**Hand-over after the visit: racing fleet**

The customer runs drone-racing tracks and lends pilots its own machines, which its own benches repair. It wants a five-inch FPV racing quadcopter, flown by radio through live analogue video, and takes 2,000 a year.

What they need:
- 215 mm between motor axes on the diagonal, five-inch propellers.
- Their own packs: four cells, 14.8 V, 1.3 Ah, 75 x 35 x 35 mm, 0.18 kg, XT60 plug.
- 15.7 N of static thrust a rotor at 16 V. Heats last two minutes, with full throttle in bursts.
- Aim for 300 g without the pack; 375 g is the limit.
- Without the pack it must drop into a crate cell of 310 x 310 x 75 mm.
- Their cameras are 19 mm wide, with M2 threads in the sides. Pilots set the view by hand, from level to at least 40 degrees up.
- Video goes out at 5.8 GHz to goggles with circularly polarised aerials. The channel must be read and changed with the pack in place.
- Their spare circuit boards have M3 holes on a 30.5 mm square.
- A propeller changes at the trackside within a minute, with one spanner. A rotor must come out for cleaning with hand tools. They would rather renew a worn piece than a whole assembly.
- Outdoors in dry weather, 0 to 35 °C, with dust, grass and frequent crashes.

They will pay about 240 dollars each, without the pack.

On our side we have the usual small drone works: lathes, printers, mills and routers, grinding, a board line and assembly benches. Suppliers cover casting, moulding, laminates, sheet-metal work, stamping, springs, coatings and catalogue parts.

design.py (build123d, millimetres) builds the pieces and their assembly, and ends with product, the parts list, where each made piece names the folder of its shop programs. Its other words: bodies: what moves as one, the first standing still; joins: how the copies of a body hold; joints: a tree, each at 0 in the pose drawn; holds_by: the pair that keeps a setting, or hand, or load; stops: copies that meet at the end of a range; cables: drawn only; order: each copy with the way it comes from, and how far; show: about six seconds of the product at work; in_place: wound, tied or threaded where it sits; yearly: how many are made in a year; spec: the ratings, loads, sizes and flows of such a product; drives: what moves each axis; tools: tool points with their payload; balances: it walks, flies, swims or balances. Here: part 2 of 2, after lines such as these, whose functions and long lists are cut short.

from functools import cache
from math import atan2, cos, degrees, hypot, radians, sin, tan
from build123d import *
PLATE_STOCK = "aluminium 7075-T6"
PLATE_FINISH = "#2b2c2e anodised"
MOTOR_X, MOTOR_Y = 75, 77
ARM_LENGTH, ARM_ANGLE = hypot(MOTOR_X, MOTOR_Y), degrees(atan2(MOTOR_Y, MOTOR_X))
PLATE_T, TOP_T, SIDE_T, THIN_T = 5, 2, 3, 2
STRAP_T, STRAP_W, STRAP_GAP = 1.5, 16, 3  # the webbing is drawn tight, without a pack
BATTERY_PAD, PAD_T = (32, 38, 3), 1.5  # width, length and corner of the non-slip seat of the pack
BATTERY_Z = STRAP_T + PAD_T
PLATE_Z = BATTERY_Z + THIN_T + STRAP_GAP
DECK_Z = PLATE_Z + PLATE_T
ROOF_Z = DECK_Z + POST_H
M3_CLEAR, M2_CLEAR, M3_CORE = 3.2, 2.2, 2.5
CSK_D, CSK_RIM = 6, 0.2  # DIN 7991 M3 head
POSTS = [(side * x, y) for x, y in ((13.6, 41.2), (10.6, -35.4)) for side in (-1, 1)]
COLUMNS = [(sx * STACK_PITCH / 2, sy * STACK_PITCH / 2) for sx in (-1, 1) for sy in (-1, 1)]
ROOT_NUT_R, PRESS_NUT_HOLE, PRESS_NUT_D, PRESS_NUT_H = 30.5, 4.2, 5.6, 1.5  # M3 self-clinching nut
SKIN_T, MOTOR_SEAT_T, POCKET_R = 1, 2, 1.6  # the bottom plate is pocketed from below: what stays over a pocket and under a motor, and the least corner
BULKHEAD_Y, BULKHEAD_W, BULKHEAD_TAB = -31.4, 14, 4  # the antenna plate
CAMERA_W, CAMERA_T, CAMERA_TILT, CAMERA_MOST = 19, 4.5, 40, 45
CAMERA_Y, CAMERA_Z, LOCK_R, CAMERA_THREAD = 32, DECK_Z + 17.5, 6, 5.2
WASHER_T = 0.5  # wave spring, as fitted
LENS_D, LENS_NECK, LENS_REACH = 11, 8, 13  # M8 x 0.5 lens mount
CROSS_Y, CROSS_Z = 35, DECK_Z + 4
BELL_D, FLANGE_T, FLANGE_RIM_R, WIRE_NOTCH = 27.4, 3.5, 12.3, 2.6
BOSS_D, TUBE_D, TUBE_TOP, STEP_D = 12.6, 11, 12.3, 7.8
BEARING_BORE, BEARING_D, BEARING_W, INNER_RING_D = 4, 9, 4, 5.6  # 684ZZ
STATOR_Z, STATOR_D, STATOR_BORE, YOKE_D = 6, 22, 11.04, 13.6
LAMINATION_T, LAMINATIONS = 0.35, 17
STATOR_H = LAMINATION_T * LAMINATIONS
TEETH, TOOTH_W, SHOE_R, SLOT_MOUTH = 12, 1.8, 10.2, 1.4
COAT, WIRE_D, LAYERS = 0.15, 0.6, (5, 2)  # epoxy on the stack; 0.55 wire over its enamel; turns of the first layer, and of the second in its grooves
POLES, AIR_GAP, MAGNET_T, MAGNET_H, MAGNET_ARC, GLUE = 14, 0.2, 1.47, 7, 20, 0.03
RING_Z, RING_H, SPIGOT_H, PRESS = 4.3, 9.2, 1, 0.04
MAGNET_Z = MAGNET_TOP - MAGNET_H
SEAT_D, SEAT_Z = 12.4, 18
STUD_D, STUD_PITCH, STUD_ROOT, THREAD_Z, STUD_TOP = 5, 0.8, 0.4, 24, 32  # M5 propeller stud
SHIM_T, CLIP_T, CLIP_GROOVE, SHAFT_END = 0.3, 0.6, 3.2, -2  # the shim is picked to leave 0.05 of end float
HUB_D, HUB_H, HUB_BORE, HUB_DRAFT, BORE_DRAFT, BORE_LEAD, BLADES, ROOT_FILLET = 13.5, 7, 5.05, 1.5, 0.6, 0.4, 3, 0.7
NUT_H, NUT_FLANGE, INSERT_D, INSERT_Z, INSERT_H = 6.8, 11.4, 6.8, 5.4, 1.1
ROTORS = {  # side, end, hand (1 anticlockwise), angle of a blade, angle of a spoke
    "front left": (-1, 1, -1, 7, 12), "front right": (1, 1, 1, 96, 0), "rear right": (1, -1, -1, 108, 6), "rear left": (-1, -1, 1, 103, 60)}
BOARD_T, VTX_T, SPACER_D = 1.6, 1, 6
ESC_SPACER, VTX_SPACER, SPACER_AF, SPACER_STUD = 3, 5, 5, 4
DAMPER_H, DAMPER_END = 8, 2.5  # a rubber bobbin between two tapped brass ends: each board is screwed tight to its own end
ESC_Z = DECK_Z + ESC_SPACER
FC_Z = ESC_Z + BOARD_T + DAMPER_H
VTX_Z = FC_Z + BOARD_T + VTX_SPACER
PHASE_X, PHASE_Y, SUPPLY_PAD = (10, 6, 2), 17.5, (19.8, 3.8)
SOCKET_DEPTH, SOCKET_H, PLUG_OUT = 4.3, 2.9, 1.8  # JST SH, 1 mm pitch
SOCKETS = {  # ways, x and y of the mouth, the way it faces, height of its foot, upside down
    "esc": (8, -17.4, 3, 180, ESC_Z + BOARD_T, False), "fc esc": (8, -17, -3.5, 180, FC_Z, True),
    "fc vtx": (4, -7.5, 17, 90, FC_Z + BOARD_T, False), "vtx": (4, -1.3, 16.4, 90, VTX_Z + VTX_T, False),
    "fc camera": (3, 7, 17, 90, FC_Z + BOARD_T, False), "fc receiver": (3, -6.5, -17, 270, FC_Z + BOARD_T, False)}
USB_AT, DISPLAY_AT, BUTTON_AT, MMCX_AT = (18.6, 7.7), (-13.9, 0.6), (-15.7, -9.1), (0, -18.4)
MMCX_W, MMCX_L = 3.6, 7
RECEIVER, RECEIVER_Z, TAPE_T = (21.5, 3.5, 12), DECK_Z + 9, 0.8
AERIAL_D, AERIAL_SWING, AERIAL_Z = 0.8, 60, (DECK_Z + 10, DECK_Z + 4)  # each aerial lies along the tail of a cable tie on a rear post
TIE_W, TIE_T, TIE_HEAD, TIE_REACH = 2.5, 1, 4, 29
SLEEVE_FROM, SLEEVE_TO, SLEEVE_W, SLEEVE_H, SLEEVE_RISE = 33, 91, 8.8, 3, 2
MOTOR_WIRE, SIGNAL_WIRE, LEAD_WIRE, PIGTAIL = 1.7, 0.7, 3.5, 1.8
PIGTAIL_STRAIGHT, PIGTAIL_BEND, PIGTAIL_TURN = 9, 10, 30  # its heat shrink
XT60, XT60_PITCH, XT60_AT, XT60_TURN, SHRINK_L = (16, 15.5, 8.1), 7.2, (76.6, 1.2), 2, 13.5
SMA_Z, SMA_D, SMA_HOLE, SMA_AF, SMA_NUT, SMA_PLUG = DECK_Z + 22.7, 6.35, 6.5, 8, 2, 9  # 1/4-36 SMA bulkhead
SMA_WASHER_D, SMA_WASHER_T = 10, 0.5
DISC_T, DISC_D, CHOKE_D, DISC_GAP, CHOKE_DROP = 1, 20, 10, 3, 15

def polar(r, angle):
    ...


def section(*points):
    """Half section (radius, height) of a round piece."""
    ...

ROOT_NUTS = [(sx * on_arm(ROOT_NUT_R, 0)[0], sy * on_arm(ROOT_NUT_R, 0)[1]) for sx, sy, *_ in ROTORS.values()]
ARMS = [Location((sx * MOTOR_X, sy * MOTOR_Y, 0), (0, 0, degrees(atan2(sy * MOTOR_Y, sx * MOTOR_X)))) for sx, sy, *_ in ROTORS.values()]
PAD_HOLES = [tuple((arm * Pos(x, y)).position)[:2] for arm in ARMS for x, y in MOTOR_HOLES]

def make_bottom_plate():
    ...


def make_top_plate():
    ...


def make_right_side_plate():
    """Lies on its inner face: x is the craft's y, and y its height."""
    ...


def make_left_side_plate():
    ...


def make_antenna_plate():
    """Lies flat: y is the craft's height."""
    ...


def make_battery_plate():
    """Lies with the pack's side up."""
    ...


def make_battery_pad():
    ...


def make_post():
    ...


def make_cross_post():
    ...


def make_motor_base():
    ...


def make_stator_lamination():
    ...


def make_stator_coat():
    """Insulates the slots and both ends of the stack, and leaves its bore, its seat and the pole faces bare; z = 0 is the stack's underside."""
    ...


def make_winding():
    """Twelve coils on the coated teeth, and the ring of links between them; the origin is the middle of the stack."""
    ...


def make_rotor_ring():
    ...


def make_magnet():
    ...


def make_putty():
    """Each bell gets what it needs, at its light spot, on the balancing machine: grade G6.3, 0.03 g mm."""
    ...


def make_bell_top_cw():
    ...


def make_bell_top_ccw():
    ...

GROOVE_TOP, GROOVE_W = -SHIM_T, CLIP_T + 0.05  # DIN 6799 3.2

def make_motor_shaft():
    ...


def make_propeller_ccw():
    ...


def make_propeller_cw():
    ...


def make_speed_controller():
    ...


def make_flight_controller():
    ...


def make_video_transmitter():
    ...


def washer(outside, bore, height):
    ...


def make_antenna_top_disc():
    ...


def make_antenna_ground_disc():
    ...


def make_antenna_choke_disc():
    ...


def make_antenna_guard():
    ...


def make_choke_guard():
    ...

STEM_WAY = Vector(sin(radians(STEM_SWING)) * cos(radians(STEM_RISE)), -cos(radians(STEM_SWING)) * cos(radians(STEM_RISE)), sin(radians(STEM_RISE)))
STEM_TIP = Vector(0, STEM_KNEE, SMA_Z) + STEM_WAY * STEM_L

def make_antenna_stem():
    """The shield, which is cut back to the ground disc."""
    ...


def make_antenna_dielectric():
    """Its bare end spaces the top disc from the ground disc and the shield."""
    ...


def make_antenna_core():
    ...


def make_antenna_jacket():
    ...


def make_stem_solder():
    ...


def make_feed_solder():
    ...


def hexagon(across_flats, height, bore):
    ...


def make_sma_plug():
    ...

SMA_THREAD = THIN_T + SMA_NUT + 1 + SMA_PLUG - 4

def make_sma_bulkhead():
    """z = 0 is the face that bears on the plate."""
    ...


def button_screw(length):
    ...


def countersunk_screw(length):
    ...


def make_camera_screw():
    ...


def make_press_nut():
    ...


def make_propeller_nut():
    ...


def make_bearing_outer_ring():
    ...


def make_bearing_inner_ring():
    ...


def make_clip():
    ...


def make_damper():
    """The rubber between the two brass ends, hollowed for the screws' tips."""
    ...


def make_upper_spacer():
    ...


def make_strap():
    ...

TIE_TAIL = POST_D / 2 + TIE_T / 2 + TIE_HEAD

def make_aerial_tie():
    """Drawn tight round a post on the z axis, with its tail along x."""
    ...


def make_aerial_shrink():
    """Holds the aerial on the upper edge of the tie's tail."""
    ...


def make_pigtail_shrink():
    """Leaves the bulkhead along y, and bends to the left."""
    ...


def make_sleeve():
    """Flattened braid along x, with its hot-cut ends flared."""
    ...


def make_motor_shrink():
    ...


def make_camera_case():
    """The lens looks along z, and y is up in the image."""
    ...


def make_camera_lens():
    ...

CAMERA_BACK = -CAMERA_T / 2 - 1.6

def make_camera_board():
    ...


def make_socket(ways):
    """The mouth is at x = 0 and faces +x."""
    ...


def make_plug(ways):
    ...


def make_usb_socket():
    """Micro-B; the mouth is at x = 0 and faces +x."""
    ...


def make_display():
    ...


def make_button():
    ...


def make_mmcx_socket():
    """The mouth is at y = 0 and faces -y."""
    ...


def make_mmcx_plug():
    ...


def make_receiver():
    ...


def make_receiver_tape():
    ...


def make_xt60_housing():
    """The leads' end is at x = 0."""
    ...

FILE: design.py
def make_xt60_pin():
    with BuildPart() as pin:
        revolve(section((0, 1.5), (1.8, 1.5 - 0.5), (1.8, -2.5), (2.15, -2.5), (2.15, 1.5), (1.75, 1.5), (1.75, 14.5), (1.2, 15.2), (0, 15.2)))
        with Locations((0, 0, 13)):
            Box(0.4, 4, 6, mode=Mode.SUBTRACT)
    return pin.part


def make_lead_shrink():
    """It swells over the joint, and dips behind the pin's cup."""
    r = LEAD_WIRE / 2 + 0.05
    with BuildPart() as tube:
        with BuildSketch(Plane.XZ):
            with BuildLine():
                Polyline((2.5, -1), (2.5, 1.5), (2.15, 1.5), (2.15, -2.5), (r, -2.9), (r, -SHRINK_L), (r + 0.35, -SHRINK_L), (r + 0.35, -7))
                Spline((r + 0.35, -7), (2.4, -4.8), (2.25, -3.2), (2.5, -1), tangents=[(0, 1), (0, 1)])
            make_face()
        revolve()
    return tube.part


def make_lead_solder():
    """The mound on a battery pad; the lead's bare end lies in it, along x."""
    with BuildPart() as mound:
        with BuildSketch():
            RectangleRounded(5.8, 6, 2.4)
        extrude(amount=LEAD_WIRE + 0.6)
        fillet(mound.edges().group_by(Axis.Z)[-1], 2.3)
        with BuildSketch(Plane.YZ.offset(-1.5)):
            SlotCenterToCenter(LEAD_WIRE, LEAD_WIRE + 0.04, rotation=90)
        extrude(amount=5, mode=Mode.SUBTRACT)
    return mound.part


# ================================================================ places
MOTORS = [Pos(0, 0, DECK_Z) * arm for arm in ARMS]
BELLS = [Location((sx * MOTOR_X, sy * MOTOR_Y, DECK_Z), (0, 0, spoke)) for sx, sy, _, _, spoke in ROTORS.values()]
PROPS = [Location((sx * MOTOR_X, sy * MOTOR_Y, DECK_Z + SEAT_Z), (0, 0, blade)) for sx, sy, _, blade, _ in ROTORS.values()]
CLOCKWISE = [hand < 0 for _, _, hand, *_ in ROTORS.values()]
FLIP = Rot(180, 0, 0)
CAMERA = Location(Plane((0, CAMERA_Y, CAMERA_Z), x_dir=(-1, 0, 0), z_dir=(0, *polar(1, CAMERA_TILT))))
CAMERA_SCREWS = [CAMERA * Location((side * (CAMERA_W / 2 + SIDE_T), y, 0), (0, 90 * side, 0)) for side in (-1, 1) for y in (0, LOCK_R)]
CAMERA_SOCKET = CAMERA * Location((1.8, 6, CAMERA_BACK), (0, 180, 0))
SOCKET_AT = {name: Location((x, y, z), (0, 0, way)) * Rot(180 * under, 0, 0) for name, (_, x, y, way, z, under) in SOCKETS.items()}
SLEEVE = Location((SLEEVE_TO - ARM_LENGTH, 0, SLEEVE_H / 2), (0, SLEEVE_RISE, 0)) * Pos(SLEEVE_FROM - SLEEVE_TO, 0, 0)
HEAD = Location(Plane(STEM_TIP, x_dir=STEM_WAY.cross(STEM_WAY.cross(Vector(0, 0, 1))), z_dir=STEM_WAY))
SMA = Location((0, BULKHEAD_Y + THIN_T / 2, SMA_Z), (90, 0, 0))
PIGTAIL_AT = Pos(0, BULKHEAD_Y + THIN_T / 2 + 3.7, SMA_Z)
MMCX = Pos(*MMCX_AT, VTX_Z - MMCX_W / 2)
PLUG = Location((*XT60_AT, XT60[2] / 2), (0, 0, XT60_TURN))
POLES_AT = [PLUG * Location((0, side * XT60_PITCH / 2, 0), (0, 90, 0)) for side in (1, -1)]
RECEIVER_AT = Pos(0, BULKHEAD_Y + THIN_T / 2 + TAPE_T + RECEIVER[1] / 2, RECEIVER_Z)
AERIALS = [Location((x, y, z), (0, 0, -90 - side * AERIAL_SWING)) for side, (x, y), z in zip((-1, 1), POSTS[2:], AERIAL_Z)]
LEAD_PADS = [Pos(SUPPLY_PAD[0], side * SUPPLY_PAD[1], ESC_Z + BOARD_T) for side in (1, -1)]


def of_hand(places, clockwise):
    return [place for place, cw in zip(places, CLOCKWISE) if cw == clockwise]


if __name__ == "__main__":
    winding, sleeve, shrink, clip, prop_nut = make_winding(), make_sleeve(), make_motor_shrink(), make_clip(), make_propeller_nut()
    outer_ring, inner_ring = make_bearing_outer_ring(), make_bearing_inner_ring()
    shim, coat, putty = washer(INNER_RING_D, BEARING_BORE + 0.05, SHIM_T), make_stator_coat(), make_putty()
    nylon_ring = washer(INSERT_D, STUD_D, INSERT_H)
    button_4, button_5, button_8, button_10, button_12 = (button_screw(length) for length in (4, 5, 8, 10, 12))
    sunk_8, sunk_12, camera_screw, press_nut = countersunk_screw(8), countersunk_screw(12), make_camera_screw(), make_press_nut()
    plate_spacer, lower_spacer, upper_spacer = washer(SPACER_D, M3_CLEAR, STRAP_GAP), hexagon(SPACER_AF, ESC_SPACER, 3), make_upper_spacer()
    damper, damper_end = make_damper(), hexagon(SPACER_AF, DAMPER_END, 3)
    tie, aerial_shrink, stem_solder, lead_solder = make_aerial_tie(), make_aerial_shrink(), make_stem_solder(), make_lead_solder()
    socket, plug = ({ways: make(ways) for ways in (3, 4, 8)} for make in (make_socket, make_plug))
    xt60_pin, lead_shrink = make_xt60_pin(), make_lead_shrink()
    assembly = Compound(children=[
        Pos(0, 0, PLATE_Z) * make_bottom_plate(),  # Bottom plate-1
        Pos(0, 0, ROOF_Z) * make_top_plate(),  # Top plate-1
        Location(Plane.YZ.offset(CAMERA_W / 2)) * make_right_side_plate(),  # Right side plate-1
        Rot(0, 0, 180) * Location(Plane.YZ.offset(CAMERA_W / 2)) * make_left_side_plate(),  # Left side plate-1
        Location((0, BULKHEAD_Y + THIN_T / 2, 0), (90, 0, 0)) * make_antenna_plate(),  # Antenna plate-1
        Pos(0, 0, BATTERY_Z + THIN_T) * FLIP * make_battery_plate(),  # Battery plate-1
        Pos(0, 0, STRAP_T) * make_battery_pad(),  # Battery pad-1
        Pos(0, 0, STRAP_T + (PAD_T + THIN_T) / 2) * make_strap(),  # Battery strap-1
        *[Pos(x, y, BATTERY_Z + THIN_T) * plate_spacer for x, y in ROOT_NUTS],  # Battery plate spacer
        *[Pos(x, y, BATTERY_Z - CSK_RIM) * FLIP * sunk_12 for x, y in ROOT_NUTS],  # Battery plate screw
        *[Pos(x, y, DECK_Z) * press_nut for x, y in ROOT_NUTS],  # Press nut
        *[Pos(x, y, DECK_Z) * make_post() for x, y in POSTS],  # Post
        *[Pos(x, y, PLATE_Z) * FLIP * button_10 for x, y in POSTS],  # Post screw
        *[Pos(x, y, ROOF_Z + TOP_T + CSK_RIM) * sunk_8 for x, y in POSTS],  # Top screw
        Location((-CAMERA_W / 2, CROSS_Y, CROSS_Z), (0, 90, 0)) * make_cross_post(),  # Cross post-1
        *[Location((side * (CAMERA_W / 2 + SIDE_T), CROSS_Y, CROSS_Z), (0, 90 * side, 0)) * button_8 for side in (-1, 1)],  # Cross post screw
        CAMERA * make_camera_case(),  # Camera case-1
        CAMERA * make_camera_lens(),  # Camera lens-1
        CAMERA * make_camera_board(),  # Camera board-1
        CAMERA_SOCKET * socket[3],  # Camera socket-1
        CAMERA_SOCKET * plug[3],  # Camera plug-1
        *[place * washer(5, M2_CLEAR, WASHER_T) for place in CAMERA_SCREWS],  # Wave washer
        *[place * Pos(0, 0, WASHER_T) * camera_screw for place in CAMERA_SCREWS],  # Camera screw
        *[motor * make_motor_base() for motor in MOTORS],  # Motor base
        *[Pos(x, y, DECK_Z - MOTOR_SEAT_T) * FLIP * button_5 for x, y in PAD_HOLES],  # Motor screw
        *[motor * Pos(0, 0, STATOR_Z + k * LAMINATION_T) * make_stator_lamination() for motor in MOTORS for k in range(LAMINATIONS)],  # Stator lamination
        *[motor * Pos(0, 0, STATOR_Z) * coat for motor in MOTORS],  # Stator coat
        *[motor * Pos(0, 0, STATOR_Z + STATOR_H / 2) * winding for motor in MOTORS],  # Winding
        *[motor * Pos(0, 0, z) * outer_ring for motor in MOTORS for z in (0, TUBE_TOP - BEARING_W)],  # Bearing outer ring
        *[motor * Pos(0, 0, z) * inner_ring for motor in MOTORS for z in (0, TUBE_TOP - BEARING_W)],  # Bearing inner ring
        *[bell * make_motor_shaft() for bell in BELLS],  # Motor shaft
        *[bell * Pos(0, 0, -SHIM_T) * shim for bell in BELLS],  # Shaft shim
        *[bell * Pos(0, 0, GROOVE_TOP - CLIP_T) * clip for bell in BELLS],  # Shaft clip
        *[bell * make_bell_top_cw() for bell in of_hand(BELLS, True)],  # Bell top CW
        *[bell * make_bell_top_ccw() for bell in of_hand(BELLS, False)],  # Bell top CCW
        *[bell * Pos(0, 0, RING_Z) * make_rotor_ring() for bell in BELLS],  # Rotor ring
        *[bell * Location((0, 0, MAGNET_Z), (0, 0, 360 * k / POLES)) * make_magnet() for bell in BELLS for k in range(POLES)],  # Magnet
        *[bell * putty for bell in BELLS],  # Balancing putty
        *[place * make_propeller_cw() for place in of_hand(PROPS, True)],  # Propeller CW
        *[place * make_propeller_ccw() for place in of_hand(PROPS, False)],  # Propeller CCW
        *[place * Pos(0, 0, HUB_H) * prop_nut for place in of_hand(PROPS, True)],  # Black nut
        *[place * Pos(0, 0, HUB_H) * prop_nut for place in of_hand(PROPS, False)],  # Silver nut
        *[place * Pos(0, 0, HUB_H + INSERT_Z) * nylon_ring for place in of_hand(PROPS, True)],  # Black nut insert
        *[place * Pos(0, 0, HUB_H + INSERT_Z) * nylon_ring for place in of_hand(PROPS, False)],  # Silver nut insert
        *[motor * SLEEVE * sleeve for motor in MOTORS],  # Wire sleeve
        *[motor * Pos(SLEEVE_TO - ARM_LENGTH + 1, 0, WIRE_NOTCH / 2) * shrink for motor in MOTORS],  # Motor lead shrink
        Pos(0, 0, ESC_Z) * make_speed_controller(),  # Speed controller-1
        Pos(0, 0, FC_Z) * make_flight_controller(),  # Flight controller-1
        Pos(0, 0, VTX_Z) * make_video_transmitter(),  # Video transmitter-1
        *[Pos(x, y, PLATE_Z) * FLIP * button_12 for x, y in COLUMNS],  # Long stack screw
        *[Pos(x, y, DECK_Z) * lower_spacer for x, y in COLUMNS],  # Lower spacer
        *[Pos(x, y, ESC_Z + BOARD_T + DAMPER_END) * damper for x, y in COLUMNS],  # Damper
        *[Pos(x, y, z) * damper_end for x, y in COLUMNS for z in (ESC_Z + BOARD_T, FC_Z - DAMPER_END)],  # Damper end
        *[Pos(x, y, FC_Z + BOARD_T) * upper_spacer for x, y in COLUMNS[:2]],  # Upper spacer
        *[Pos(x, y, VTX_Z + VTX_T if x < 0 else FC_Z + BOARD_T) * button_4 for x, y in COLUMNS],  # Short stack screw
        *[pad * lead_solder for pad in LEAD_PADS],  # Lead solder
        *[SOCKET_AT[name] * socket[8] for name in ("esc", "fc esc")],  # Motor signal socket
        *[SOCKET_AT[name] * plug[8] for name in ("esc", "fc esc")],  # Motor signal plug
        *[SOCKET_AT[name] * socket[4] for name in ("fc vtx", "vtx")],  # Video socket
        *[SOCKET_AT[name] * plug[4] for name in ("fc vtx", "vtx")],  # Video plug
        *[SOCKET_AT[name] * socket[3] for name in ("fc camera", "fc receiver")],  # Three way socket
        *[SOCKET_AT[name] * plug[3] for name in ("fc camera", "fc receiver")],  # Three way plug
        Pos(*USB_AT, FC_Z + BOARD_T) * make_usb_socket(),  # USB socket-1

        Pos(*DISPLAY_AT, VTX_Z + VTX_T) * make_display(),  # Channel display-1
        Pos(*BUTTON_AT, VTX_Z + VTX_T) * make_button(),  # Channel button-1
        MMCX * make_mmcx_socket(),  # MMCX socket-1
        MMCX * make_mmcx_plug(),  # MMCX plug-1
        RECEIVER_AT * make_receiver(),  # Receiver-1
        RECEIVER_AT * Pos(0, -(RECEIVER[1] + TAPE_T) / 2, 0) * make_receiver_tape(),  # Receiver tape-1
        *[place * tie for place in AERIALS],  # Aerial tie
        *[place * aerial_shrink for place in AERIALS],  # Aerial shrink
        SMA * make_sma_bulkhead(),  # SMA bulkhead-1
        SMA * Pos(0, 0, THIN_T) * washer(SMA_WASHER_D, SMA_HOLE, SMA_WASHER_T),  # SMA lock washer-1
        SMA * Pos(0, 0, THIN_T + SMA_WASHER_T) * hexagon(SMA_AF, SMA_NUT, SMA_D),  # SMA nut-1
        PIGTAIL_AT * make_pigtail_shrink(),  # Pigtail shrink-1
        SMA * Pos(0, 0, THIN_T + SMA_NUT + 1) * make_sma_plug(),  # SMA plug-1
        Pos(0, 0, 0) * make_antenna_stem(),  # Antenna stem-1
        Pos(0, 0, 0) * make_antenna_dielectric(),  # Antenna dielectric-1
        Pos(0, 0, 0) * make_antenna_core(),  # Antenna core-1
        Pos(0, 0, 0) * make_antenna_jacket(),  # Antenna jacket-1
        HEAD * make_antenna_top_disc(),  # Antenna top disc-1
        HEAD * Pos(0, 0, -DISC_GAP - DISC_T) * make_antenna_ground_disc(),  # Antenna ground disc-1
        HEAD * Pos(0, 0, -CHOKE_DROP) * make_antenna_choke_disc(),  # Antenna choke disc-1
        HEAD * Pos(0, 0, DISC_T - CHOKE_DROP) * stem_solder,  # Stem solder-1
        HEAD * Pos(0, 0, -DISC_GAP - DISC_T) * FLIP * stem_solder,  # Stem solder-2
        HEAD * Pos(0, 0, DISC_T) * make_feed_solder(),  # Feed solder-1
        HEAD * Pos(0, 0, DISC_T) * make_antenna_guard(),  # Antenna guard-1
        HEAD * Pos(0, 0, DISC_T - CHOKE_DROP) * make_choke_guard(),  # Choke guard-1
        PLUG * make_xt60_housing(),  # XT60 housing-1
        *[pole * xt60_pin for pole in POLES_AT],  # XT60 pin
        POLES_AT[0] * lead_shrink,  # Red lead shrink-1
        POLES_AT[1] * lead_shrink,  # Black lead shrink-1
    ])


# ================================================================ wiring
def at(place, x=0, y=0, z=0):
    return list((place * Pos(x, y, z)).position)


def way(place, x=0, y=0, z=0):
    return list(Vector(at(place, x, y, z)) - place.position)


def cable(d, colour, *points):
    """points: (place,) or (place, direction) on the frame, or with a body's name first."""
    return {"d": d, "finish": f"{colour} plastic", "through": [[p[0], *map(list, p[1:])] if isinstance(p[0], str) else ["frame", *map(list, p)] for p in points]}


def motor_leads():
    for motor, (sx, sy, *_) in zip(MOTORS, ROTORS.values()):
        for k, x in enumerate(PHASE_X):
            t, inward = (k - 1) * (MOTOR_WIRE + 0.1) * sx * sy, way(motor * SLEEVE, -1)
            yield cable(MOTOR_WIRE, "black", (at(motor, -8.3, t * 0.9, 4.1), way(motor, -0.6, 0, -0.8)), (at(motor, -12, t, WIRE_NOTCH / 2), way(motor, -1)),
                        (at(motor * SLEEVE, 50, t), inward), (at(motor * SLEEVE, 1, t), inward),
                        ((sx * (16.5 - 2.5 * k), sy * (19.7 + 1.8 * k), ESC_Z + BOARD_T + 1), (-sx, -0.3 * sy, 0.1)),
                        ((sx * x, sy * PHASE_Y, ESC_Z + BOARD_T + MOTOR_WIRE / 2), (-sx, -0.8 * sy, 0)))


def battery_leads():
    for pole, pad, colour in zip(POLES_AT, LEAD_PADS, ("#f0282c", "black")):
        bare, sheathed = ((at(pad, x, 0, LEAD_WIRE / 2), (1, 0, 0)) for x in (-1.5, 2.6))
        yield cable(LEAD_WIRE, "#cfd2d6", bare, sheathed)  # the tinned end, soldered to its pad
        yield cable(LEAD_WIRE, colour, sheathed, (at(pole, z=-SHRINK_L - 1), way(pole, z=1)), (at(pole, z=0.5), way(pole, z=1)))


def pin(place, ways, k):
    return at(place, PLUG_OUT, k - (ways - 1) / 2, SOCKET_H / 2)


def harnesses():
    a, b = SOCKET_AT["esc"], SOCKET_AT["fc esc"]
    for k, colour in enumerate(("red", "black", "orange", "white", "green", "yellow", "blue")):
        yield cable(SIGNAL_WIRE, colour, (pin(a, 8, k), way(a, 1)), ((-21.6, 3.3 - k, FC_Z - DAMPER_H / 2), (0, -1, 0.7)), (pin(b, 8, 7 - k), way(b, -1)))
    a, b = SOCKET_AT["vtx"], SOCKET_AT["fc vtx"]
    for k, colour in enumerate(("red", "black", "yellow", "blue")):
        yield cable(SIGNAL_WIRE, colour, (pin(a, 4, k), way(a, 1)), ((-7, 20.6, VTX_Z + 3.3 - 0.7 * k), (-1, 0, 0)), ((-17.4 + 0.7 * k, 21.5, VTX_Z), (0, 0.6, -0.8)),
                    ((-11, 23, FC_Z + 3.5), (1, 0, 0)), (pin(b, 4, k), way(b, -1)))
    b = SOCKET_AT["fc camera"]
    for k, colour in enumerate(("red", "black", "yellow")):  # the loop gives the slack for the camera's whole tilt
        yield cable(SIGNAL_WIRE, colour, ("camera", pin(CAMERA_SOCKET, 3, k), way(CAMERA_SOCKET, 1)), ((11.5 - 0.8 * k, 21.8, FC_Z + 7.5), (0, 0, -1)), (pin(b, 3, k), way(b, -1)))
    a = SOCKET_AT["fc receiver"]
    for k, colour in enumerate(("red", "black", "white")):
        yield cable(SIGNAL_WIRE, colour, (pin(a, 3, k), way(a, 1)), ((-13, -24.5, RECEIVER_Z + k + 1), (-0.3, -1, -0.4)), (at(RECEIVER_AT, -RECEIVER[0] / 2, 0, k - 1), (1, 0, 0)))
    for side, tie, z, (x, y) in zip((-1, 1), AERIALS, AERIAL_Z, POSTS[2:]):  # the aerials cross in free air behind the deck, 20 below the top plate
        edge = (TIE_W + AERIAL_D + 0.1) / 2
        yield cable(AERIAL_D, "grey", (at(RECEIVER_AT, side * RECEIVER[0] / 2, 0, z + 4 - RECEIVER_Z), (side, 0, 0)), ((x + side * 3.4, y, z + 4), (0, -1, 0)),
                    ((x, y - 3.4, z + 4), (-side, 0, 0)), (at(tie, TIE_TAIL + 4, 0, edge), way(tie, 1)), (at(tie, TIE_REACH, 0, edge), way(tie, 1)))
    x, y = polar(PIGTAIL_BEND, PIGTAIL_TURN)
    yield cable(PIGTAIL, "#d9b29a", (at(PIGTAIL_AT), (0, 1, 0)), (at(PIGTAIL_AT, 0, PIGTAIL_STRAIGHT), (0, 1, 0)),
                (at(PIGTAIL_AT, x - PIGTAIL_BEND, PIGTAIL_STRAIGHT + y), (*polar(1, 90 + PIGTAIL_TURN), 0)),
                ((-3, -7.5, SMA_Z + 1.2), (0.2, 1, 0.3)), ((4.5, -7, SMA_Z + 2.5), (0.7, -0.7, 0)),
                ((12, -19.2, SMA_Z + 1), (0.7, -0.7, -0.1)), ((19, -28.5, SMA_Z - 1), (0, -1, -0.2)), ((13.5, -32, SMA_Z - 3), (-1, 0.4, 0)), (at(MMCX, 3.5, -MMCX_W / 2), (-1, 0, 0)))


# ================================================================ product
def made(name, material, finish):
    return {name: {"folder": name.lower().replace(" ", "_"), "material": material, "finish": finish}}


def bought(name, finish, material, grams, *threads, **more):
    return {"bought": name, "finish": finish, "material": material, "grams": grams, **({"threads": list(threads)} if threads else {}), **more}


def thread(male, d, pitch, start, end, **more):
    start, end = ([0, 0, p] if isinstance(p, (int, float)) else list(p) for p in (start, end))
    return {"male": male, "d": d, "pitch": pitch, "from": start, "to": end, **more}


def copies(name, count, first=1):
    return [f"{name}-{k}" for k in range(first, first + count)]


def put(names, *direction, travel=40, **more):
    return {"put": [names] if isinstance(names, str) else names, "from": list(direction), "travel": travel, **more}


def handed(name, k):
    """The copy on rotor k of a piece that has a hand."""
    cw, number = CLOCKWISE[k], CLOCKWISE[:k + 1].count(CLOCKWISE[k])
    return f"{'Black' if cw else 'Silver'} {name}-{number}" if "nut" in name else f"{name} {'CW' if cw else 'CCW'}-{number}"


def of_motor(name, count, k):
    return copies(name, count, k * count + 1)


def motor_steps(k):
    n, stack = k + 1, of_motor("Stator lamination", LAMINATIONS, k)
    outer, inner = of_motor("Bearing outer ring", 2, k), of_motor("Bearing inner ring", 2, k)
    return [
        {"group": f"stator {n}", "steps": [{"put": stack[:1]}, *[put(sheet, 0, 0, 1, travel=5) for sheet in stack[1:]],
                                          {"put": [f"Stator coat-{n}"], "in_place": "poured"}, {"put": [f"Winding-{n}"], "in_place": "wound"}]},
        {"group": f"bell {n}", "steps": [{"put": [handed("Bell top", k)]}, put(f"Motor shaft-{n}", 0, 0, -1), put(f"Rotor ring-{n}", 0, 0, -1),
                                        put(of_motor("Magnet", POLES, k), 0, 0, -1), {"put": [f"Balancing putty-{n}"], "in_place": "poured"}]},  # balanced on its own shaft
        {"group": f"motor {n}", "steps": [{"put": [f"Motor base-{n}"]}, put([outer[0], inner[0]], 0, 0, -1), put([outer[1], inner[1]], 0, 0, 1), put(f"@stator {n}", 0, 0, 1),
                                         put(f"@bell {n}", 0, 0, 1), put(f"Shaft shim-{n}", 0, 0, -1), put(f"Shaft clip-{n}", *way(BELLS[k], -1), travel=20),
                                         put(f"Motor lead shrink-{n}", *way(MOTORS[k], -1), travel=10)]},
        put(f"@motor {n}", 0, 0, 1)]


def motor_joins(k):
    n, stack = k + 1, of_motor("Stator lamination", LAMINATIONS, k)
    return [*[[sheet, other, "glue"] for sheet in stack for other in (f"Motor base-{n}", f"Stator coat-{n}")],
            [f"Winding-{n}", f"Stator coat-{n}", "tie"],
            *[[ring, f"Motor base-{n}", "press"] for ring in of_motor("Bearing outer ring", 2, k)],
            # The shaft slides through the inner rings, which lie between the bell's nose and the shim: with the clip off, the bell pulls out by hand
            [f"Motor shaft-{n}", handed("Bell top", k), "press"],
            [f"Rotor ring-{n}", handed("Bell top", k), "press"],  # and bonded with retaining compound
            *[[magnet, f"Rotor ring-{n}", "glue"] for magnet in of_motor("Magnet", POLES, k)], [f"Balancing putty-{n}", f"Rotor ring-{n}", "glue"]]


def rotor(k):
    return [*[handed(name, k) for name in ("Bell top", "Propeller", "nut", "nut insert")], *of_motor("Bearing inner ring", 2, k), *of_motor("Magnet", POLES, k),
            *[f"{name}-{k + 1}" for name in ("Motor shaft", "Shaft shim", "Shaft clip", "Rotor ring", "Balancing putty")]]


THRUST = 15.7  # newtons a rotor, as rated at 16 V; at 40 A it gives about 13
TORQUE_CONSTANT = 9.549 / 2600  # N m an ampere, at 2600 rpm a volt
BLACK, BLUE, RED = "blackened steel", "#14b4ff clear plastic", "#ee2a2e plastic"
PURPLE, CRIMSON = "#b45ec8 anodised", "#c8202c anodised"
CAMERA_UNIT, PLUG_UNIT, STEM_UNIT = "FPV camera 1/3 inch CMOS, 2.1 mm lens, 5 to 17 V 70 mA", "XT60 plug, male, 60 A", "RG402 coaxial stem with SMA plug"
DAMPER_UNIT, SOLDER = f"rubber anti-vibration bobbin M3, tapped at both ends, {DAMPER_H} high, 40 Shore A", "lead-free solder SAC305"
NUT_UNIT = {hand: f"flanged nylon-insert lock nut M5, {hand} hand" for hand in ("left", "right")}
PLUGGED = [("Motor signal", 1, "esc"), ("Motor signal", 2, "fc esc"), ("Video", 1, "fc vtx"), ("Video", 2, "vtx"), ("Three way", 1, "fc camera"), ("Three way", 2, "fc receiver")]
ON_BOARD = {"Speed controller-1": ["Motor signal socket-1"],
            "Flight controller-1": ["Motor signal socket-2", "Video socket-1", "Three way socket-1", "Three way socket-2", "USB socket-1"],
            "Video transmitter-1": ["Video socket-2", "Channel display-1", "Channel button-1", "MMCX socket-1"]}
CAMERA_PARTS = ["Camera case-1", "Camera lens-1", "Camera board-1", "Camera socket-1"]
UP, DOWN, BACK = (0, 0, 1), (0, 0, -1), (0, -1, 0)

product = {
    "name": "Tero Q215 FPV racing quadcopter",
    "yearly": 2000,
    "pieces": {
        **{k: v for name in ("Bottom plate", "Top plate", "Right side plate", "Left side plate", "Antenna plate", "Battery plate") for k, v in made(name, PLATE_STOCK, PLATE_FINISH).items()},
        **made("Battery pad", "rubber CR", "black rubber"),
        **made("Post", "aluminium 6061-T6", CRIMSON), **made("Cross post", "aluminium 6061-T6", CRIMSON),
        **made("Motor base", "aluminium 6061-T6", PURPLE), **made("Bell top CW", "aluminium 7075-T6", PURPLE), **made("Bell top CCW", "aluminium 7075-T6", PURPLE),
        **made("Stator lamination", "electrical steel M270-35A", "steel"), **made("Rotor ring", "mild steel S235", "#3a3c40 nickel"),
        **made("Motor shaft", "stainless steel 420", "stainless steel"),
        **made("Propeller CW", "PC", BLUE), **made("Propeller CCW", "PC", BLUE),
        **{k: v for name in ("Speed controller", "Flight controller", "Video transmitter") for k, v in made(name, "FR4", "#17181a plastic").items()},
        **{k: v for name in ("Antenna top disc", "Antenna ground disc", "Antenna choke disc") for k, v in made(name, "FR4", "#c22a32 plastic").items()},
        **made("Antenna guard", "TPU", RED), **made("Choke guard", "TPU", RED),
        "Winding": bought(f"enamelled copper wire 0.55 mm, 180 C, wound as a motor winding of {TEETH} coils of {sum(LAYERS)} turns in delta, 2600 rpm/V, 16.8 V 40 A", "copper", "copper", 3.9),
        "Stator coat": bought(f"insulating epoxy resin powder, 180 C, fused on {COAT} thick", "#1d3324 plastic", "epoxy resin", 0.2),
        "Balancing putty": bought("two-part epoxy resin putty for balancing", "#3a6fd0 plastic", "epoxy resin", 0.01),
        "Magnet": bought(f"arc magnet N52SH, {MAGNET_H} long, {MAGNET_T} thick, {MAGNET_ARC} degrees", "nickel", "neodymium", 0.32),
        "Bearing outer ring": {"bought": "BEARING 684"}, "Bearing inner ring": {"bought": "BEARING 684"},
        "Shaft shim": bought("brass shim washer 4 x 5.6 x 0.3", "brass", "brass", 0.03),
        "Shaft clip": {"bought": "DIN6799 3.2"},
        "Black nut": bought(NUT_UNIT["left"], BLACK, "steel", 1.9, thread(False, STUD_D, STUD_PITCH, 0, INSERT_Z, left=True)),
        "Silver nut": bought(NUT_UNIT["right"], "zinc steel", "steel", 1.9, thread(False, STUD_D, STUD_PITCH, 0, INSERT_Z)),
        "Black nut insert": bought(NUT_UNIT["left"], "#d8d8dc plastic", "PA6", 0.02), "Silver nut insert": bought(NUT_UNIT["right"], "#d8d8dc plastic", "PA6", 0.02),
        **{name: {"bought": f"ISO7380 M3x{length}", "finish": BLACK} for name, length in (("Cross post screw", 8), ("Post screw", 10), ("Long stack screw", 12), ("Short stack screw", 4))},
        "Motor screw": {"bought": "ISO7380 M3x5 with thread lock patch", "finish": BLACK},
        "Top screw": bought("DIN 7991 countersunk socket screw M3x8", BLACK, "steel", 0.5, thread(True, 3, 0.5, -1.7, -8)),
        "Battery plate screw": bought("DIN 7991 countersunk socket screw M3x12", BLACK, "steel", 0.7, thread(True, 3, 0.5, -1.7, -12)),
        "Camera screw": {"bought": "ISO4762 M2x8", "finish": BLACK},
        "Press nut": bought("self-clinching nut M3, knurled, hardened for sheet to 90 HRB, hole 4.2", BLACK, "steel", 0.3, thread(False, 3, 0.5, -PRESS_NUT_H, PRESS_NUT_H)),
        "Wave washer": bought("light wave spring washer 2.2 x 5, 0.9 free, 30 N at 0.5", BLACK, "spring steel", 0.02),
        "Lower spacer": bought(f"aluminium hexagon standoff M3 x {ESC_SPACER}, tapped through", "#2b2c2e anodised", "aluminium", 0.12, thread(False, 3, 0.5, 0, ESC_SPACER)),
        "Upper spacer": bought(f"nylon hexagon standoff M3 x {VTX_SPACER}, male and female", "black plastic", "PA6", 0.12,
                               thread(True, 3, 0.5, 0, -SPACER_STUD), thread(False, 3, 0.5, VTX_SPACER, VTX_SPACER - SPACER_STUD)),
        "Damper": bought(DAMPER_UNIT, "black rubber", "rubber", 0.06), "Damper end": bought(DAMPER_UNIT, "brass", "brass", 0.3, thread(False, 3, 0.5, 0, DAMPER_END)),
        "Battery plate spacer": bought(f"aluminium spacer 3.2 x {SPACER_D} x {STRAP_GAP}", "#2b2c2e anodised", "aluminium", 0.16),
        "Battery strap": bought("rubberised non-slip hook-and-loop battery strap 16 x 200", "black fabric", "fabric", 4.5, flexible=True),  # one closed turn, without buckle or overlap
        "Wire sleeve": bought("braided polyester sleeving 6 mm", "#8a35b8 plastic", "fabric", 0.4),
        "Motor lead shrink": bought("heat-shrink tubing 5 mm", "black plastic", "rubber", 0.05),
        "Pigtail shrink": bought("heat-shrink tubing 3 mm", "black plastic", "rubber", 0.06), "Aerial shrink": bought("heat-shrink tubing 3 mm", "black plastic", "rubber", 0.06),
        "Aerial tie": bought(f"nylon cable tie {TIE_W} x 100, cut to length", "black plastic", "PA6", 0.15, flexible=True),
        **{name: bought(SOLDER, "tin", "tin", grams) for name, grams in (("Lead solder", 0.4), ("Stem solder", 0.07), ("Feed solder", 0.02))},
        "Red lead shrink": bought("heat-shrink tubing 5 mm, red", RED, "rubber", 0.1), "Black lead shrink": bought("heat-shrink tubing 5 mm, black", "black plastic", "rubber", 0.1),
        "Camera case": bought(CAMERA_UNIT, "#b5141c plastic", "ABS", 6, thread(False, LENS_NECK, 0.5, 0, CAMERA_T / 2 + 1.5),
                              *[thread(False, 2, 0.4, (side * CAMERA_W / 2, y, 0), (side * (CAMERA_W / 2 - CAMERA_THREAD), y, 0)) for side in (-1, 1) for y in (0, LOCK_R)]),
        "Camera lens": bought(CAMERA_UNIT, "#141519 plastic", "glass", 5, thread(True, LENS_NECK, 0.5, 0, CAMERA_T / 2 + 1.5)),
        "Camera board": bought(CAMERA_UNIT, "#17181a plastic", "FR4", 3.4),
        "Camera socket": bought(CAMERA_UNIT, "#ece8dc plastic", "PA6", 0.2), "Camera plug": bought("JST SH plug, 3 ways", "white plastic", "PA6", 0.05),
        **{f"{name} {kind}": bought(f"JST SH {kind}, {ways} ways", "#ece8dc plastic", "PA6", round(0.025 * ways, 2)) for name, ways in (("Motor signal", 8), ("Video", 4), ("Three way", 3)) for kind in ("socket", "plug")},
        "USB socket": bought("micro-USB B socket", "nickel", "stainless steel", 0.3),
        "Channel display": bought("one-digit LED display KCSC02-105", "#858d96 plastic", "PC", 0.3),
        "Channel button": bought("tactile push button KMR2", "#ece8dc plastic", "PA6", 0.05),
        "MMCX socket": bought("MMCX socket", "gold", "brass", 0.6), "MMCX plug": bought("MMCX angled plug of the RG178 pigtail", "gold", "brass", 0.6),
        "SMA bulkhead": bought("SMA bulkhead jack of the RG178 pigtail", "gold", "brass", 2.6, thread(True, SMA_D, 0.706, 0, SMA_THREAD)),
        "SMA lock washer": bought("toothed lock washer of the SMA bulkhead", "gold", "phosphor bronze", 0.15),  # drawn without its teeth
        "SMA nut": bought("SMA nut 1/4-36", "gold", "brass", 0.4, thread(False, SMA_D, 0.706, 0, SMA_NUT)),
        "SMA plug": bought(STEM_UNIT, "gold", "brass", 2, thread(False, SMA_D, 0.706, 0, SMA_PLUG - 4)),
        "Antenna stem": bought(STEM_UNIT, "tin", "copper", 1.1), "Antenna dielectric": bought(STEM_UNIT, "white plastic", "PTFE", 0.6),
        "Antenna core": bought(STEM_UNIT, "silver", "copper", 0.25), "Antenna jacket": bought(STEM_UNIT, "black plastic", "rubber", 0.2),
        "Receiver": bought("2.4 GHz 16-channel serial receiver, 5 V 30 mA", "#24262b plastic", "FR4", 1.6),  # a board in heat shrink, drawn as one block
        "Receiver tape": bought("double-sided foam tape", "grey foam", "foam", 0.05),
        "XT60 housing": bought(PLUG_UNIT, "#ffb63d plastic", "PA6", 1.5), "XT60 pin": bought(PLUG_UNIT, "gold", "brass", 1.1),
    },
    "bodies": {"frame": ["Bottom plate-1"], **{f"{name} rotor": rotor(k) for k, name in enumerate(ROTORS)},
               "camera": CAMERA_PARTS + ["Camera plug-1"] + copies("Camera screw", 4) + copies("Wave washer", 4)},
    # Every metal screw but the camera's four goes in with medium thread locker, which is not listed as a join
    "joins": [
        *[join for k in range(4) for join in motor_joins(k)],
        *[[nut, "Bottom plate-1", "press"] for nut in copies("Press nut", 4)],
        ["Battery pad-1", "Battery plate-1", "glue"], ["Battery strap-1", "Battery plate-1", "tie"],
        *[[mound, "Speed controller-1", "solder"] for mound in copies("Lead solder", 2)],
        ["Aerial tie-1", "Post-3", "tie"], ["Aerial tie-2", "Post-4", "tie"],
        *[[part, bare, "solder"] for bare, parts in ON_BOARD.items() for part in parts],
        # The plugs are keyed, and held by their contacts and detents
        *[[f"{name} plug-{n}", f"{name} socket-{n}", "press"] for name, n, _ in PLUGGED], ["Camera plug-1", "Camera socket-1", "press"], ["MMCX plug-1", "MMCX socket-1", "press"],
        ["Camera socket-1", "Camera board-1", "solder"],
        ["Receiver tape-1", "Antenna plate-1", "glue"], ["Receiver-1", "Receiver tape-1", "glue"],
        *[[part, "Antenna stem-1", "solder"] for part in ("Antenna ground disc-1", "Antenna choke disc-1", *copies("Stem solder", 2))],
        *[[part, "Antenna core-1", "solder"] for part in ("Antenna top disc-1", "Feed solder-1")],
        ["Antenna guard-1", "Antenna ground disc-1", "snap"], ["Choke guard-1", "Antenna choke disc-1", "snap"],
        # The tubing is shrunk on by heat
        ["Red lead shrink-1", "XT60 pin-1", "crimp"], ["Black lead shrink-1", "XT60 pin-2", "crimp"], *[[f"Aerial shrink-{n}", f"Aerial tie-{n}", "crimp"] for n in (1, 2)]],
    "joints": [
        *[{"name": name, "type": "hinge", "on": "frame", "moves": f"{name} rotor", "at": at(motor), "axis": UP} for name, motor in zip(ROTORS, MOTORS)],
        {"name": "camera tilt", "type": "hinge", "on": "frame", "moves": "camera", "at": at(CAMERA), "axis": [1, 0, 0],
         "range": [-CAMERA_TILT, CAMERA_MOST - CAMERA_TILT], "holds_by": ["Wave washer-2", "Right side plate-1"]}],
    "stops": [{"joint": "camera tilt", "at": angle - CAMERA_TILT, "between": ["Camera screw-2", "Right side plate-1"]} for angle in (0, CAMERA_MOST)],
    # 30,000 rpm is reached in flight; standing still, the propeller takes the 40 A at about 25,000.
    # A motor's path has 0.155 ohm (hot winding 0.038, transistors and leads 0.013, and four times the 0.026 of pack and plug), so full throttle
    # on all four draws 36 A each at 14.8 V and 44 A on a full pack; the flight controller's limit on each motor's output is set for 40 A.
    "drives": [{"joint": name, "by": [f"Winding-{k + 1}", f"Rotor ring-{k + 1}"], "rated": round(30 * TORQUE_CONSTANT, 3), "peak": round(40 * TORQUE_CONSTANT, 3),
                "speed": 30000 * 6, "brake": False} for k, name in enumerate(ROTORS)],
    "tools": [{"on": "Battery pad-1", "at": [0, 0, STRAP_T], "payload_kg": 0.18}],  # the four-cell pack, which is sold apart
    "balances": True,
    # Rails
    #   Pack, 14.8 V (16.8 V full), 4 x 30 A, 40 A peak a motor: XT60 plug, two 14 AWG leads, the speed controller's tab.
    #     Plug and leads bear 60 A for good, and full throttle on all four only in bursts; a flight takes 20 to 30 A on average.
    #     Two 100 uF polymer capacitors, eight ceramics and a 17 V suppressor diode on the speed controller keep the rail under 22 V.
    #   Pack, 0.8 A: motor signal harness (1 A a contact) to the flight controller, and on through the video harness to the transmitter (0.6 A).
    #   5 V 3 A: the flight controller's step-down regulator, for the camera (70 mA), the receiver (30 mA) and the 3.3 V regulator of its chips.
    #   10 V and 3.3 V: the speed controller's own regulators, for its gate drivers and its controllers.
    # Each motor: one three-phase bridge of the speed controller, by three 20 AWG leads in the arm's sleeve. It brakes electrically and is sensed by back EMF.
    # Throttles (DShot600) and the current signal: motor signal harness. Camera: three-way lead. Receiver: three-way lead, through an S.BUS inverter to serial port 1.
    # Video and the transmitter's control line (serial port 3): video harness. Antenna: RG178 pigtail from MMCX to SMA.
    # Stop: disarming or loss of signal cuts all four bridges, and pulling the XT60 isolates the craft. It has no fuse or switch.
    "cables": [*motor_leads(), *battery_leads(), *harnesses()],
    "order": [
        {"put": ["Bottom plate-1"]}, put(copies("Press nut", 4), *UP),
        *[step for k in range(4) for step in motor_steps(k)], put(copies("Motor screw", 16), *DOWN),
        {"put": copies("Wire sleeve", 4), "in_place": "threaded"},  # over the motors' leads
        put(copies("Long stack screw", 4), *DOWN), put(copies("Lower spacer", 4), *UP),  # four fixed studs, which locate the speed controller
        {"group": "speed controller", "steps": [{"put": ["Speed controller-1"]}, put(ON_BOARD["Speed controller-1"], *UP)]}, put("@speed controller", *UP),
        {"group": "battery plug", "steps": [{"put": ["XT60 housing-1", *copies("XT60 pin", 2)]}, put(["Red lead shrink-1", "Black lead shrink-1"], *way(PLUG, -1), travel=20)]},
        put("@battery plug", *UP), {"put": copies("Lead solder", 2), "in_place": "poured"},
        *[put([f"Damper-{k + 1}", *copies("Damper end", 2, 2 * k + 1)], *UP) for k in range(4)],
        {"group": "flight controller", "steps": [{"put": ["Flight controller-1"]}, put(ON_BOARD["Flight controller-1"][1:], *UP), put(ON_BOARD["Flight controller-1"][0], *DOWN)]},
        put("@flight controller", *UP), put(copies("Short stack screw", 2, 3), *UP), put(copies("Upper spacer", 2), *UP),
        {"group": "transmitter", "steps": [{"put": ["Video transmitter-1"]}, put(ON_BOARD["Video transmitter-1"][:-1], *UP), put(ON_BOARD["Video transmitter-1"][-1], *DOWN)]},
        put("@transmitter", *UP), put(copies("Short stack screw", 2), *UP),
        *[put(f"{name} plug-{n}", *way(SOCKET_AT[place], 1), travel=6) for name, n, place in PLUGGED], put("MMCX plug-1", *BACK, travel=6),
        {"group": "battery carrier", "steps": [{"put": ["Battery plate-1"]}, put("Battery pad-1", *DOWN), {"put": ["Battery strap-1"], "in_place": "wound"}]},
        put(copies("Battery plate spacer", 4), *DOWN), put("@battery carrier", *DOWN), put(copies("Battery plate screw", 4), *DOWN),
        {"group": "camera bay", "steps": [{"put": CAMERA_PARTS}, put("Camera plug-1", *way(CAMERA_SOCKET, 1), travel=10),
                                          put("Right side plate-1", 1, 0, 0), put(copies("Wave washer", 2), 1, 0, 0), put(copies("Camera screw", 2), 1, 0, 0),
                                          put("Cross post-1", -1, 0, 0), put("Left side plate-1", -1, 0, 0), put(copies("Wave washer", 2, 3), -1, 0, 0), put(copies("Camera screw", 2, 3), -1, 0, 0),
                                          put("Cross post screw-1", -1, 0, 0), put("Cross post screw-2", 1, 0, 0)]},
        put("@camera bay", *UP),
        {"group": "bulkhead", "steps": [{"put": ["Antenna plate-1"]}, put("SMA bulkhead-1", 0, 1, 0), put("SMA lock washer-1", *BACK), put("SMA nut-1", *BACK),
                                        put("Receiver tape-1", 0, 1, 0), put("Receiver-1", 0, 1, 0)]},
        put("@bulkhead", *UP), put("Pigtail shrink-1", *UP),  # it comes on the pigtail
        put(copies("Post screw", 4), *DOWN), put(copies("Post", 4), *UP),  # each post is spun down its screw by its knurl
        {"put": copies("Aerial tie", 2), "in_place": "tied"}, *[put(f"Aerial shrink-{k + 1}", *way(tie, 1), travel=20) for k, tie in enumerate(AERIALS)],
        put("Top plate-1", *UP), put(copies("Top screw", 4), *UP),
        {"group": "antenna", "steps": [{"put": ["Antenna stem-1", "Antenna dielectric-1", "Antenna core-1", "Antenna jacket-1", "SMA plug-1"]},
                                       put("Antenna choke disc-1", *STEM_WAY), {"put": ["Stem solder-1"], "in_place": "poured"}, put("Choke guard-1", *STEM_WAY),
                                       put("Antenna ground disc-1", *STEM_WAY), put("Antenna top disc-1", *STEM_WAY),
                                       {"put": ["Stem solder-2"], "in_place": "poured"}, put("Feed solder-1", *STEM_WAY), put("Antenna guard-1", *STEM_WAY)]},
        put("@antenna", *BACK),
        put([handed("Propeller", k) for k in range(4)], *UP), *[put([handed("nut", k), handed("nut insert", k)], *UP) for k in range(4)]],
    "show": [
        {"move": {"camera tilt": -CAMERA_TILT}, "seconds": 0.8}, {"move": {"camera tilt": 0}, "seconds": 0.8},
        {"move": {name: hand * 360 for name, (_, _, hand, *_) in ROTORS.items()}, "seconds": 1.4},
        {"move": {name: hand * 2880 for name, (_, _, hand, *_) in ROTORS.items()}, "seconds": 3, "steady": True}],
    "spec": {"grams": 300, "volts": 14.8, "mates": [["Bottom plate-1", "holes 30.5"]],
             "loads": [{"on": handed("Bell top", k), "newtons": THRUST, "way": UP} for k in range(4)]},
}
